We need a magnetic pendulum for the experiment kits we sell to schools and museum shops, ages eight and up. A magnet hangs over a small table stand; the child pulls it aside, lets go, and can't guess where it will end up. I want at least two resting places, 10 mm or more apart, and nothing in view that gives the trick away. It should swing 15 degrees each way from plumb without hitting the stand, however the magnet has turned. Children will also hold other magnets near it, so both poles must be within reach and easy to tell apart. The top carries our glossy blue artwork, and the printing changes with each language.

It gets a pocket of 110 x 90 mm in the kit box, 150 mm deep, and may weigh 80 g. Flat or ready built is up to you, but a child must get it going without tools. It has to stand on a 10 degree slope and take a 20 N downward tug on the hanging magnet. Past that, only something a parent can replace may give. It must pass the toy rules: the hanging magnet mustn't fit the 31.7 mm small parts cylinder. Any magnet that does fit, with a flux index of 50 kG²mm² or more, must stay put through the soak, drop, impact and pull tests.

We'll make 5,000 a year. I'd like it to cost us under €5 each, with no more than about €10,000 in tools. We have a workshop with saws, a router, a laser, presses and a paint booth, and we buy from printers, moulders, sheet metal and turning shops, and magnet and haberdashery dealers.

## Design

## What the child does to it

The hanging magnet weighs about 20 g, so its own weight, 0.2 N, hardly matters. The tug does. I let the string be the weak link: cotton thread that breaks at about 22 N. Two strands would hold 44 N; I expect the knot to cost some 40 %, so the loop parts near 25 N. Everything else is sized for 25 N straight down at the point of suspension.

The magnet must be wider than 31.7 mm. With an 18 mm radius it needs much room to swing, and that sets the shape of the stand.

## A pendulum that cannot choose

The hanging magnet is a ferrite ring, hung on edge by a thread through its bore. Both poles then face outward, where a second magnet can reach them.

Two ferrite discs, 25 x 3 mm, lie hidden in the base, 16 mm to each side of the plumb line, both south pole up. I estimate two rest places, about 7 mm in front of and behind plumb, to be proved on samples. One disc in the middle pulls alike in every direction, so only the string's twist would pick a rest place.

## Reaching over the middle

| Question | Taken | Weighed | Why it loses |
|---|---|---|---|
| Support | One bowed arm | Arch with two legs | For 15° each leg must stand 37 mm out (18 + 74 sin 15°). It fits the box, but puts a post on both sides of the ring and doubles the joints |
| Arm | Plywood | Bent steel rod | Steel attracts the ring |
| Stand | Cut from sheet | Moulded | Needs further, larger tools out of €10,000 |
| Base | 6 mm | 12 mm, for a deeper socket | Adds 21 g (5,200 mm² x 6 mm x 0.68 g/cm³): 89 g |
| Foot | Glued in | Dry fit, packed flat | Scatter in sheet and cut makes one loose and the next too tight for a child |

The arm rises from one corner of a hexagonal base, bows outward past the ring, and returns so that the eye is over the centre. The hexagon reaches 43 mm toward that corner, yet is only 78 mm across its flats. The ring's centre hangs 74 mm below the eye, which leaves about 21 mm over the stand's top and a free swing of 2π√(0.074/9.81) = 0.55 s.

At 25 N the neck sees 25 x 24 = 600 N mm at its thinnest, 6.3 mm deep and 6 mm thick: 15 MPa.

## Hanging a tied loop

The ring comes with its loop tied. A 0.7 mm slit runs from the finger's front edge into a 1.6 mm eye, and the 0.5 mm thread slides in. The eye's bottom lies 0.45 mm below the slit, so the weight keeps the thread there.

The slit leaves only the strip behind the eye to carry the load: 1.5 x 6 mm, its middle 1.55 mm from the thread. At 25 N that is 2.8 MPa of tension plus 17.2 of bending, 20 MPa in all, and the eye's curve raises it to about 28.5 at the edge. It is the arm's most stressed section, and birch plywood bears 30 or more. That is too close to rely on: samples must show that the loop parts first, or the strip must be widened.

## The foot

A 6 mm tenon enters a 6.2 mm mortise, and a 7 mm heel enters an open notch behind it. The heel does not fit the mortise, so the arm cannot go in reversed. Seats on both sides of the tenon stand on the base. Tenon and heel stop 0.2 mm short of the table, so they cannot make the stand rock. Epoxy fills the 0.1 mm at each cheek, so the hold does not hang on an exact cut.

A 25 N tug acts 22.5 mm ahead of the front seat: 560 N mm. The heel, 17.5 mm behind that seat, holds 32 N on about 70 mm² of glued cheek, or 0.5 MPa.

## Magnets that must stay shut in

Each disc is glued into a pocket 3.2 mm deep, 0.2 mm below the face. A 2 mm plywood cover is glued over both with waterproof glue. The land round the pockets is 4.5 mm at its narrowest.

The printed card lies loose on the cover. A 4.4 mm bridge in it runs through an arch in the arm, so the card is captive without glue. A new language changes only the print.

The ring core, 32 x 18 x 6 mm, is brittle, so two ABS shells enclose it. Cased, it is 36 mm across and 8.8 mm thick. Six crush ribs grip its bore and six pips take up the 0.4 mm left in its thickness, so ordinary ground ferrite will do. The south shell is yellow and the north one black.

## Pieces and processes

| Piece | Material | Process | What it asks |
|---|---|---|---|
| Arm | Birch plywood, 6 mm | Laser | One outline that takes in slit and eye |
| Base | Same sheet | Laser, then router | Through cuts by laser; flat round pockets by router |
| Cover | Birch plywood, 2 mm | Laser | One outline |
| Shells | ABS | Injection moulding, one tool each | 1.5 mm walls, 1° draft, no undercuts |
| Card | Laminated board, 0.3 mm | Printed, then die cut | Rounded corners, no thin webs |
| Pole labels | Polyester film | Die cut | A flat seat on each shell |
| Core, discs | Y30 ferrite | Bought | Stock sizes |
| String | Cotton, 0.5 x 300 mm | Bought | Thinner than the slit |

The cost aim decides here: the wood needs no moulds, so the two small shell tools are the main tooling.

## Building it

1. Press the core into the north shell, weld on the south shell, check polarity and stick on the labels.
2. Glue both discs into the base, south up, check them, and glue on the cover.
3. Lay the card on the cover. Coat mortise and notch with epoxy, set the arm down through the card to its seats, and hold it square in a jig until the epoxy sets.
4. Thread and tie the string. The loop then slides into the eye by hand.

## Check against the brief

| Target | Verdict |
|---|---|
| 110 x 90 x 150 mm | Met: 102 x 78 x 134 |
| 80 g | Met: 68 g |
| 10° slope | Met: with all the mass at eye height and 7 mm toward the arm, it tips at 32/121, or 15° |
| Swing of 15° | Met: turned nearly edge-on, the ring reaches 18.2 + 74 sin 15° = 37.4 mm out, and the arm's inner edge stands 38.5 mm out at that height. With the knee 3.5 mm further in, they would meet at 14°, 74 (sin 15° − sin 14°) = 1.3 mm short. As drawn, 1.1 mm is left, enough for a ring hung 4 mm too low, so the loop must be tied on a gauge |
| Two rest places, 10 mm apart | To be tested; estimate 14 mm |
| Trick out of sight | Met: cover and card hide the discs |
| Poles in reach and told apart | Met: open faces, two colours, labels |
| Changing artwork | Met: separate card |
| No tools for the child | Met: only the loop to hang |
| 20 N tug; only a replaceable part gives beyond | To be tested downward: the arm sees 23 MPa at the eye's edge at 20 N, but the loop's 25 N is an estimate. Missed sideways: the foot can give first, from about 11 N (see below) |
| Ring over 31.7 mm | Met: 36 mm |
| Magnets stay put | To be tested. I estimate a disc's flux index at 330, far over 50, so safety rests on the glued cover. The ring's welds need the same tests: its core is only 0.3 mm wider than the cylinder, and broken pieces would fit |
| 5,000 a year, €5, €10,000 in tools | Not costed; laser-cut wood, stock magnets and only two small moulds serve it, but prices for pieces, tools and handwork must be added up before release |

A sideways pull is the foot's worst case. The mortise walls start to crush near 20 MPa x 11.8 x 5.8²/6 = 1,320 N mm, or 11 N at the eye, counting no adhesion. The mass limit rules out the 12 mm base that would help. The loop must part first here too, so before release foot and arm must be made to bear 25 x 121 = 3,025 N mm sideways, within the 80 g, and samples must prove it. The model still lacks this stronger foot and arm.

Weak spots I accept:

- The glued arm means that the stand does not pack flat.
- The ribs are 1 mm thick on a 1.2 mm floor, so slight sink may show on the black face.
- The labels may peel off in time. They fit the parts cylinder, but at eight and up that matters only for magnets, and the yellow and black shells still tell the poles apart.

design.py (build123d, millimetres) builds the pieces and their assembly, and ends with product, the parts list, where each made piece names the folder of its shop programs. Its other words: bodies: what moves as one, the first standing still; joins: how the copies of a body hold; joints: a tree, each at 0 in the pose drawn; holds_by: the pair that keeps a setting, or hand, or load; flexible: thin and springy; stops: copies that meet at the end of a range; order: each copy with the way it comes from, and how far; show: about six seconds of the product at work; slack: loose by nature, but captive; bends: pressed aside as the other moves; in_place: wound, tied or threaded where it sits; yearly: how many are made in a year; spec: the ratings, loads, sizes and flows of such a product; turn: leaves its place by turning.

FILE: design.py
"""Magnetic pendulum stand: a cased ring magnet hangs on a string over two magnets shut into the base."""
from math import radians, tan

from build123d import *


# Base
PLY = 6  # set to the measured sheet, from which base and arm are cut side by side
HEX_R, HEX_CORNER_R = 45, 5  # centre to corner, and the corner's radius
SLOT_PLAY = 0.2  # room for the epoxy that fills mortise and notch round the arm's foot
TIP_R = 0.5  # on the small corners of the wooden pieces

# Base magnets, one on each side of the arm's plane, both with the south pole up
DISC_D, DISC_T = 25, 3  # stock ferrite disc
DISC_COUNT, DISC_ORBIT, DISC_START = 2, 16, 90
POCKET_D, POCKET_DEPTH = DISC_D + 0.6, DISC_T + 0.2  # with room for glue
DISC_Z = PLY - POCKET_DEPTH
DISC_PLACES = PolarLocations(DISC_ORBIT, DISC_COUNT, DISC_START).locations

# Cover: shuts the magnets in and carries the card
COVER_R, COVER_T, COVER_PLAY = 38.5, 2, 1  # centre to corner, thickness, and room round the arm

# Card: the base's outline; the arm keeps it on by straddling a bridge between its hole and its notch
CARD_T, CARD_PLAY = 0.3, 0.3
CARD_Z = PLY + COVER_T
CARD_SLOT_R, CARD_TIP_R = 0.5, 2

# Arm: x from the plumb line, z from the table
FOOT_FRONT, HEEL_FRONT, FOOT_BACK = 22.5, 36.5, 43.5
TENON_W, SEAT_W = 6, 1.5  # narrower than the heel, so the arm goes in one way only; a seat on each side
TENON_SHORT, TENON_LEAD = 0.2, 0.5  # tenon and heel end short of the table
LEG_W = TENON_W + 2 * SEAT_W
TENON_X = FOOT_FRONT + LEG_W / 2
ARCH_Z = CARD_Z + CARD_T + 0.5  # between front leg and heel, just over the card, which is drawn flat
TOP_Z, BEAM_H, TIP_X = 134, 7.5, -5.5
BEAM_Z = TOP_Z - BEAM_H
ANKLE_IN, ANKLE_OUT = (FOOT_FRONT, 9.5), (FOOT_BACK, 7.5)
KNEE_IN, KNEE_OUT, KNEE_R = (40.5, 32.5), (58.5, 32.5), 15  # far enough out for the ring to swing 15 degrees edge-on
SHOULDER_IN, SHOULDER_OUT = (33, 97.5), (42.5, 98.5)
NECK_IN, NECK_OUT, BEND_R = (20.5, BEAM_Z), (23.5, TOP_Z), 3
FINGER_W, FINGER_L = 4.6, 14
FINGER_Z = BEAM_Z - FINGER_L
EYE_D, EYE_Z, SLIT_W = 1.6, 121.8, 0.7

# Ring: each shell has its seam at z = 0 and its face below
RING_D, RING_T, BORE_D = 36, 8.8, 7.5
RIM_R, MOUTH_R = 1.5, 0.8
WALL, FLOOR, ROOT_R, DRAFT = 1.5, 1.2, 0.4, 1
BEAD_W, BEAD_H, BEAD_ANGLE = 0.5, 0.5, 67  # energy director, drawn as moulded: the weld spreads it over the wall
PIP_D, PIP_TIP_D, PIP_H = 1.2, 0.4, 0.6  # crush pips, drawn as moulded: the weld presses them 0.2 onto the core
PIP_COUNT, PIP_ORBIT = 6, 12.5
RIB_COUNT, RIB_W, RIB_DRAFT, RIB_BITE = 6, 1, 0.5, 0.2  # crush ribs in the core's bore, drawn as moulded
RIB_OVER, HUB_PLAY, RIB_LEAD = 1.5, 0.15, 0.4  # they reach past the seam and locate the south hub
CORE_D, CORE_BORE, CORE_T, CORE_EDGE = 32, 18, 6, 0.4  # stock ferrite ring
SHELL_H = RING_T / 2
ROOM_H = SHELL_H - FLOOR
ROOM_IN, ROOM_OUT = BORE_D / 2 + WALL, RING_D / 2 - WALL
WELD_RADII = (ROOM_IN - WALL / 2, ROOM_OUT + WALL / 2)
LABEL_D, LABEL_T, LABEL_ORBIT = 10, 0.1, 10.5

# String: cotton, so that a hard tug parts it before the finger breaks at the eye
STRING_D, STRING_BEND = 0.5, 0.38
LAY = STRING_D / 2 + 0.03  # from a face to the middle of the string that lies on it
SEAT_Z = EYE_Z - EYE_D / 2 + LAY
KNOT_D, KNOT_DROP = 1.4, 5.8
KNOT_TAIL = [(-0.3, 0.2), (-0.9, 2.8), (-1.2, 5.6)]  # x and z from the knot
KNOT_BIGHT = [(0.3, 0.3), (0.55, 2.8), (0.7, 5.2), (1.9, 2.4), (0.3, -0.2)]

# How the ring hangs in one of its two rest places over the base magnets; its x runs along the bore, south to north
RING_Z, OFF_PLUMB, TWIST, LEAN = 47.8, 7, -11, 20
HANG = Rot(0, 0, TWIST) * Pos(-OFF_PLUMB, 0, RING_Z) * Rot(0, LEAN, 0)
SOUTH = HANG * Rot(0, 90, 0)
NORTH = SOUTH * Rot(180, 0, 0)


def corners(sketch, *points):
    """The sketch's vertices nearest these points."""
    return [sketch.vertices().sort_by_distance(point)[0] for point in points]


def drafted(inner, outer, depth):
    """Corners of a ring's section that hangs from z = 0 and narrows by the draft."""
    lean = depth * tan(radians(DRAFT))
    return [(outer, 0), (inner, 0), (inner + lean, -depth), (outer - lean, -depth)]


def floor_edges(shell):
    """Where walls and ribs meet a shell's floor."""
    return shell.faces().filter_by(Plane.XY).sort_by(Axis.Z)[1].edges()


def on_ring(x, z):
    """A point in the hanging ring's upright middle plane: x along the bore, z up from its axis."""
    return (HANG * Pos(x, 0, z)).position


def make_base():
    with BuildPart() as base:
        with BuildSketch() as plan:
            RegularPolygon(HEX_R, 6)
            fillet(plan.vertices(), HEX_CORNER_R)
            # Mortise, with a glue line all round the tenon, and open notch for the heel
            with Locations((TENON_X, 0)):
                Rectangle(TENON_W + SLOT_PLAY, PLY + SLOT_PLAY, mode=Mode.SUBTRACT)
            with Locations((HEEL_FRONT - SLOT_PLAY, 0)):
                Rectangle(HEX_R, PLY + SLOT_PLAY, align=(Align.MIN, Align.CENTER), mode=Mode.SUBTRACT)
            fillet(plan.vertices().group_by(Axis.X)[-1], TIP_R)
        extrude(amount=PLY)
        # Magnet pockets
        with BuildSketch(Plane.XY.offset(PLY)):
            with Locations(*DISC_PLACES):
                Circle(POCKET_D / 2)
        extrude(amount=-POCKET_DEPTH, mode=Mode.SUBTRACT)
    return base.part


def make_cover():
    with BuildPart() as cover:
        with BuildSketch() as plan:
            RegularPolygon(COVER_R, 6)
            fillet(plan.vertices(), HEX_CORNER_R)
            # Notch for the arm
            with Locations((FOOT_FRONT - COVER_PLAY, 0)):
                Rectangle(COVER_R, PLY + 2 * COVER_PLAY, align=(Align.MIN, Align.CENTER), mode=Mode.SUBTRACT)
            fillet(plan.vertices().group_by(Axis.X)[-1], TIP_R)
        extrude(amount=COVER_T)
    return cover.part


def make_arm():
    with BuildPart() as arm:
        with BuildSketch(Plane.XZ) as side:
            Polygon((FOOT_FRONT, TENON_SHORT), (FOOT_BACK, TENON_SHORT), ANKLE_OUT, KNEE_OUT, SHOULDER_OUT, NECK_OUT,
                    (TIP_X, TOP_Z), (TIP_X, BEAM_Z), NECK_IN, SHOULDER_IN, KNEE_IN, ANKLE_IN, align=None)
            fillet(corners(side, KNEE_IN, KNEE_OUT), KNEE_R)
            fillet(corners(side, NECK_IN, NECK_OUT, SHOULDER_IN, SHOULDER_OUT, ANKLE_IN, ANKLE_OUT), BEND_R)
            # Arch between front leg and heel
            with Locations((FOOT_FRONT + LEG_W, 0)):
                Rectangle(HEEL_FRONT - FOOT_FRONT - LEG_W, ARCH_Z, align=Align.MIN, mode=Mode.SUBTRACT)
            # Tenon, between two seats that stand on the base
            with Locations((TENON_X, PLY / 2)):
                with GridLocations(TENON_W + SEAT_W, 0, 2, 1):
                    Rectangle(SEAT_W, PLY, mode=Mode.SUBTRACT)
            chamfer(side.vertices().group_by(Axis.Y)[0], TENON_LEAD)
            # Finger, with the eye and the slit that lets the string in
            with Locations((0, FINGER_Z)):
                Rectangle(FINGER_W, FINGER_L, align=(Align.CENTER, Align.MIN))
            fillet(corners(side, (TIP_X, TOP_Z), (TIP_X, BEAM_Z),
                           (-FINGER_W / 2, FINGER_Z), (FINGER_W / 2, FINGER_Z)), TIP_R)
            with Locations((0, EYE_Z)):
                Circle(EYE_D / 2, mode=Mode.SUBTRACT)
                Rectangle(FINGER_W, SLIT_W, align=(Align.MAX, Align.CENTER), mode=Mode.SUBTRACT)
        extrude(amount=PLY / 2, both=True)
    return arm.part


def make_card():
    with BuildPart() as card:
        with BuildSketch() as plan:
            RegularPolygon(HEX_R, 6)
            fillet(plan.vertices(), HEX_CORNER_R)
            # Hole for the front leg, notch for the heel
            with Locations((TENON_X, 0)):
                RectangleRounded(LEG_W + 2 * CARD_PLAY, PLY + 2 * CARD_PLAY, CARD_SLOT_R, mode=Mode.SUBTRACT)
            with Locations((HEEL_FRONT - CARD_PLAY, 0)):
                RectangleRounded(HEX_R, PLY + 2 * CARD_PLAY, CARD_SLOT_R, align=(Align.MIN, Align.CENTER), mode=Mode.SUBTRACT)
            fillet(plan.vertices().group_by(Axis.X)[-1], CARD_TIP_R)
        extrude(amount=CARD_T)
    return card.part


def shell_cup():
    """What both shells share: a ring-shaped cup with a rounded rim and mouth."""
    with BuildPart() as cup:
        with BuildSketch(Plane.XZ) as section:
            Polygon(*drafted(BORE_D / 2, RING_D / 2, SHELL_H), align=None)
            fillet(corners(section, (RING_D / 2, -SHELL_H)), RIM_R)
            fillet(corners(section, (BORE_D / 2, -SHELL_H)), MOUTH_R)
            Polygon(*drafted(ROOM_IN, ROOM_OUT, ROOM_H), align=None, mode=Mode.SUBTRACT)
        revolve(axis=Axis.Z)
    return cup.part


def make_north_shell():
    rib_from, rib_to, seat = ROOM_IN - WALL / 2, CORE_BORE / 2 + RIB_BITE, ROOM_IN + HUB_PLAY
    with BuildPart() as shell:
        # Ribs that grip the core, cut back above the seam to take the south shell's hub
        with BuildSketch(Plane.XY.offset(-ROOM_H)):
            with PolarLocations(rib_from, RIB_COUNT, 180 / RIB_COUNT):
                SlotOverall(rib_to - rib_from, RIB_W, align=(Align.MIN, Align.CENTER))
        extrude(amount=ROOM_H + RIB_OVER, taper=RIB_DRAFT)
        with BuildSketch(Plane.XZ):
            Polygon((0, 0), (seat, 0), (seat, RIB_OVER - RIB_LEAD), (seat + RIB_LEAD, RIB_OVER), (0, RIB_OVER), align=None)
        revolve(axis=Axis.Z, mode=Mode.SUBTRACT)
        add(shell_cup())
        fillet(floor_edges(shell), ROOT_R)
        # Pips that press the core against the south shell's floor
        with Locations((0, 0, -ROOM_H)):
            with PolarLocations(PIP_ORBIT, PIP_COUNT):
                Cone(PIP_D / 2, PIP_TIP_D / 2, PIP_H, align=(Align.CENTER, Align.CENTER, Align.MIN))
        # Weld beads on hub and rim
        with BuildSketch(Plane.XZ):
            with Locations(*[(radius, 0) for radius in WELD_RADII]):
                Trapezoid(BEAD_W, BEAD_H, BEAD_ANGLE, align=(Align.CENTER, Align.MIN))
        revolve(axis=Axis.Z)
    return shell.part


def make_south_shell():
    with BuildPart() as shell:
        add(shell_cup())
        fillet(floor_edges(shell), ROOT_R)
    return shell.part


def make_pole_label():
    with BuildPart() as label:
        with BuildSketch():
            Circle(LABEL_D / 2)
        extrude(amount=LABEL_T)
    return label.part


def make_ring_core():
    with BuildPart() as core:
        with BuildSketch():
            Circle(CORE_D / 2)
            Circle(CORE_BORE / 2, mode=Mode.SUBTRACT)
        extrude(amount=CORE_T)
        chamfer(core.edges().filter_by(GeomType.CIRCLE), CORE_EDGE)
    return core.part


def make_base_magnet():
    with BuildPart() as disc:
        with BuildSketch():
            Circle(DISC_D / 2)
        extrude(amount=DISC_T)
    return disc.part


def make_string():
    """One loop through the eye and the ring's bore, as it hangs, knotted in front of the finger."""
    side, face, bore = PLY / 2 + LAY, SHELL_H + LABEL_T + LAY, BORE_D / 2 - LAY
    knot = Vector(0, -(PLY + KNOT_D) / 2, SEAT_Z - KNOT_DROP)
    with BuildPart() as string:
        with BuildLine() as loop:
            FilletPolyline(knot + (0, 0, LAY), (0, -side, SEAT_Z), (0, side, SEAT_Z), (-FINGER_W / 4, side, FINGER_Z),
                           on_ring(-face, bore + MOUTH_R), on_ring(MOUTH_R - face, bore),
                           on_ring(face - MOUTH_R, bore), on_ring(face, bore + MOUTH_R),
                           on_ring(face, RING_D / 2 - RIM_R), knot - (0, 0, LAY), radius=STRING_BEND)
        with BuildLine() as tail:
            Spline([knot + (x, 0, z) for x, z in KNOT_TAIL])
        with BuildLine() as bight:
            Spline([knot + (x, 0, z) for x, z in KNOT_BIGHT])
        for path in (loop.wire(), tail.wire(), bight.wire()):
            with BuildSketch(Plane(path @ 0, z_dir=path % 0)):
                Circle(STRING_D / 2)
            sweep(path=path)
        with Locations(knot):
            Sphere(KNOT_D / 2)
    return string.part


if __name__ == "__main__":
    base_magnet, pole_label = make_base_magnet(), make_pole_label()
    assembly = Compound(children=[
        Location((0, 0, 0)) * make_base(),  # Base-1
        *[Pos(0, 0, DISC_Z) * place * base_magnet for place in DISC_PLACES],  # Base magnet
        Pos(0, 0, PLY) * make_cover(),  # Cover-1
        Pos(0, 0, CARD_Z) * make_card(),  # Card-1
        Location((0, 0, 0)) * make_arm(),  # Arm-1
        NORTH * make_north_shell(),  # North shell-1
        SOUTH * Pos(0, 0, -ROOM_H) * make_ring_core(),  # Ring core-1
        SOUTH * make_south_shell(),  # South shell-1
        HANG * Pos(-SHELL_H, 0, LABEL_ORBIT) * Rot(0, -90, 0) * pole_label,  # Pole label-1
        HANG * Pos(SHELL_H, 0, LABEL_ORBIT) * Rot(0, 90, 0) * pole_label,  # Pole label-2
        Location((0, 0, 0)) * make_string(),  # String-1
    ])

MAGNETS = [f"Base magnet-{n + 1}" for n in range(DISC_COUNT)]
FROM_SOUTH, FROM_NORTH = (list(on_ring(x, 0) - HANG.position) for x in (-1, 1))
product = {
    "name": "Magnetic pendulum stand (science toy)",
    "yearly": 5000,
    "pieces": {
        "Base": {"folder": "base", "material": "plywood", "finish": "plywood"},
        "Cover": {"folder": "cover", "material": "plywood", "finish": "plywood"},
        "Arm": {"folder": "arm", "material": "plywood", "finish": "plywood"},
        # The board is printed and laminated before it is cut
        "Card": {"folder": "card", "material": "card", "finish": "#7ba3cf paint"},
        "North shell": {"folder": "north_shell", "material": "ABS", "finish": "black plastic"},
        "South shell": {"folder": "south_shell", "material": "ABS", "finish": "#d9d40f plastic"},
        # Self-adhesive film
        "Pole label": {"folder": "pole_label", "material": "PET", "finish": "#dcab20 plastic"},
        "Ring core": {"bought": "ferrite ring magnet 32 x 18 x 6, Y30, poles on its faces",
                      "material": "ferrite", "finish": "dark grey", "grams": 16},
        "Base magnet": {"bought": "ferrite disc magnet 25 x 3, Y30, poles on its faces",
                        "material": "ferrite", "finish": "dark grey", "grams": 7.2},
        "String": {"bought": "cotton thread 0.5 x 300, breaks at about 22 N", "material": "cotton",
                   "finish": "#e070a8 plastic", "grams": 0.05, "flexible": True},
    },
    "bodies": {
        "stand": ["Base-1", "Cover-1", "Arm-1", "Card-1", *MAGNETS],
        "string": ["String-1"],
        "ring": ["North shell-1", "South shell-1", "Ring core-1", "Pole label-1", "Pole label-2"],
    },
    "joins": [
        # Tenon and heel are bedded in epoxy, and a jig holds the arm square until it has set
        ["Arm-1", "Base-1", "glue"],
        *[[magnet, "Base-1", "glue"] for magnet in MAGNETS],
        ["Cover-1", "Base-1", "glue"],
        ["Card-1", "Cover-1", "rests"],
        ["Ring core-1", "North shell-1", "press"],
        ["South shell-1", "North shell-1", "weld"],
        # The labels stick by their own adhesive
        ["Pole label-1", "South shell-1", "glue"],
        ["Pole label-2", "North shell-1", "glue"],
    ],
    "joints": [
        {"name": "swing", "type": "ball", "on": "stand", "moves": "string",
         "at": [0, 0, SEAT_Z], "axis": [0, 0, 1], "slack": True, "holds_by": "load",
         "range": {"tilt": [-31, 55], "lean": [-60, 60], "turn": [-180, 180]}},
        # The ring rocks and slides in its loop, with no stop
        {"name": "rock", "type": "hinge", "on": "string", "moves": "ring",
         "at": list(on_ring(0, BORE_D / 2 - LAY)), "axis": list(HANG.y_axis.direction), "slack": True, "holds_by": "load"},
    ],
    "stops": [{"joint": "swing.tilt", "at": -31, "between": ["North shell-1", "Arm-1"]}],
    "bends": [["String-1", piece] for piece in ("Arm-1", "North shell-1", "South shell-1", "Pole label-1", "Pole label-2")],
    "order": [
        {"put": ["Base-1"]},
        {"put": MAGNETS, "from": [0, 0, 1], "travel": 15},
        {"put": ["Cover-1"], "from": [0, 0, 1], "travel": 15},
        {"put": ["Card-1"], "from": [0, 0, 1], "travel": 15},
        {"put": ["Arm-1"], "from": [0, 0, 1], "travel": 20},
        {"group": "ring", "steps": [
            {"put": ["North shell-1"]},
            {"put": ["Ring core-1"], "from": FROM_SOUTH, "travel": 15},
            {"put": ["South shell-1"], "from": FROM_SOUTH, "travel": 15},
            {"put": ["Pole label-1"], "from": FROM_SOUTH, "travel": 10},
            {"put": ["Pole label-2"], "from": FROM_NORTH, "travel": 10},
        ]},
        # The ring is threaded and tied in the hand, and the loop is then slid through the slit
        {"put": ["@ring"], "from": [-1, 0, 0], "travel": 60},
        {"put": ["String-1"], "in_place": "tied"},
    ],
    "show": [{"move": {"swing.tilt": tilt, "swing.lean": lean, "swing.turn": turn}, "seconds": seconds}
             for tilt, lean, turn, seconds in [
                 (6, -17, 0, 1.2), (-3, 14, -70, 0.2), (-4, -15, -164, 0.2), (7, 10, -96, 0.2), (0, -15, 35, 0.2),
                 (4, 11, -67, 0.2), (9, -2, 15, 0.2), (-8, 1, -41, 0.2), (7, -13, -126, 0.2), (-8, 5, -47, 0.2),
                 (4, -11, 5, 0.2), (4, 12, -46, 0.2), (3, -9, 74, 0.2), (6, 10, -61, 0.2), (-8, -10, -177, 0.2),
                 (5, 7, -127, 0.2), (-6, -5, -173, 0.2), (3, 3, -145, 0.2), (-2, -2, -165, 0.2), (0, 0, -158, 1)]],
    "spec": {"size": [102, 78, TOP_Z], "grams": 68, "use": "toy",
             # A tug on the ring, up to where the knotted loop parts
             "loads": [{"on": "Arm-1", "newtons": 25, "way": [0, 0, -1], "at": [0, 0, SEAT_Z]}]},
}
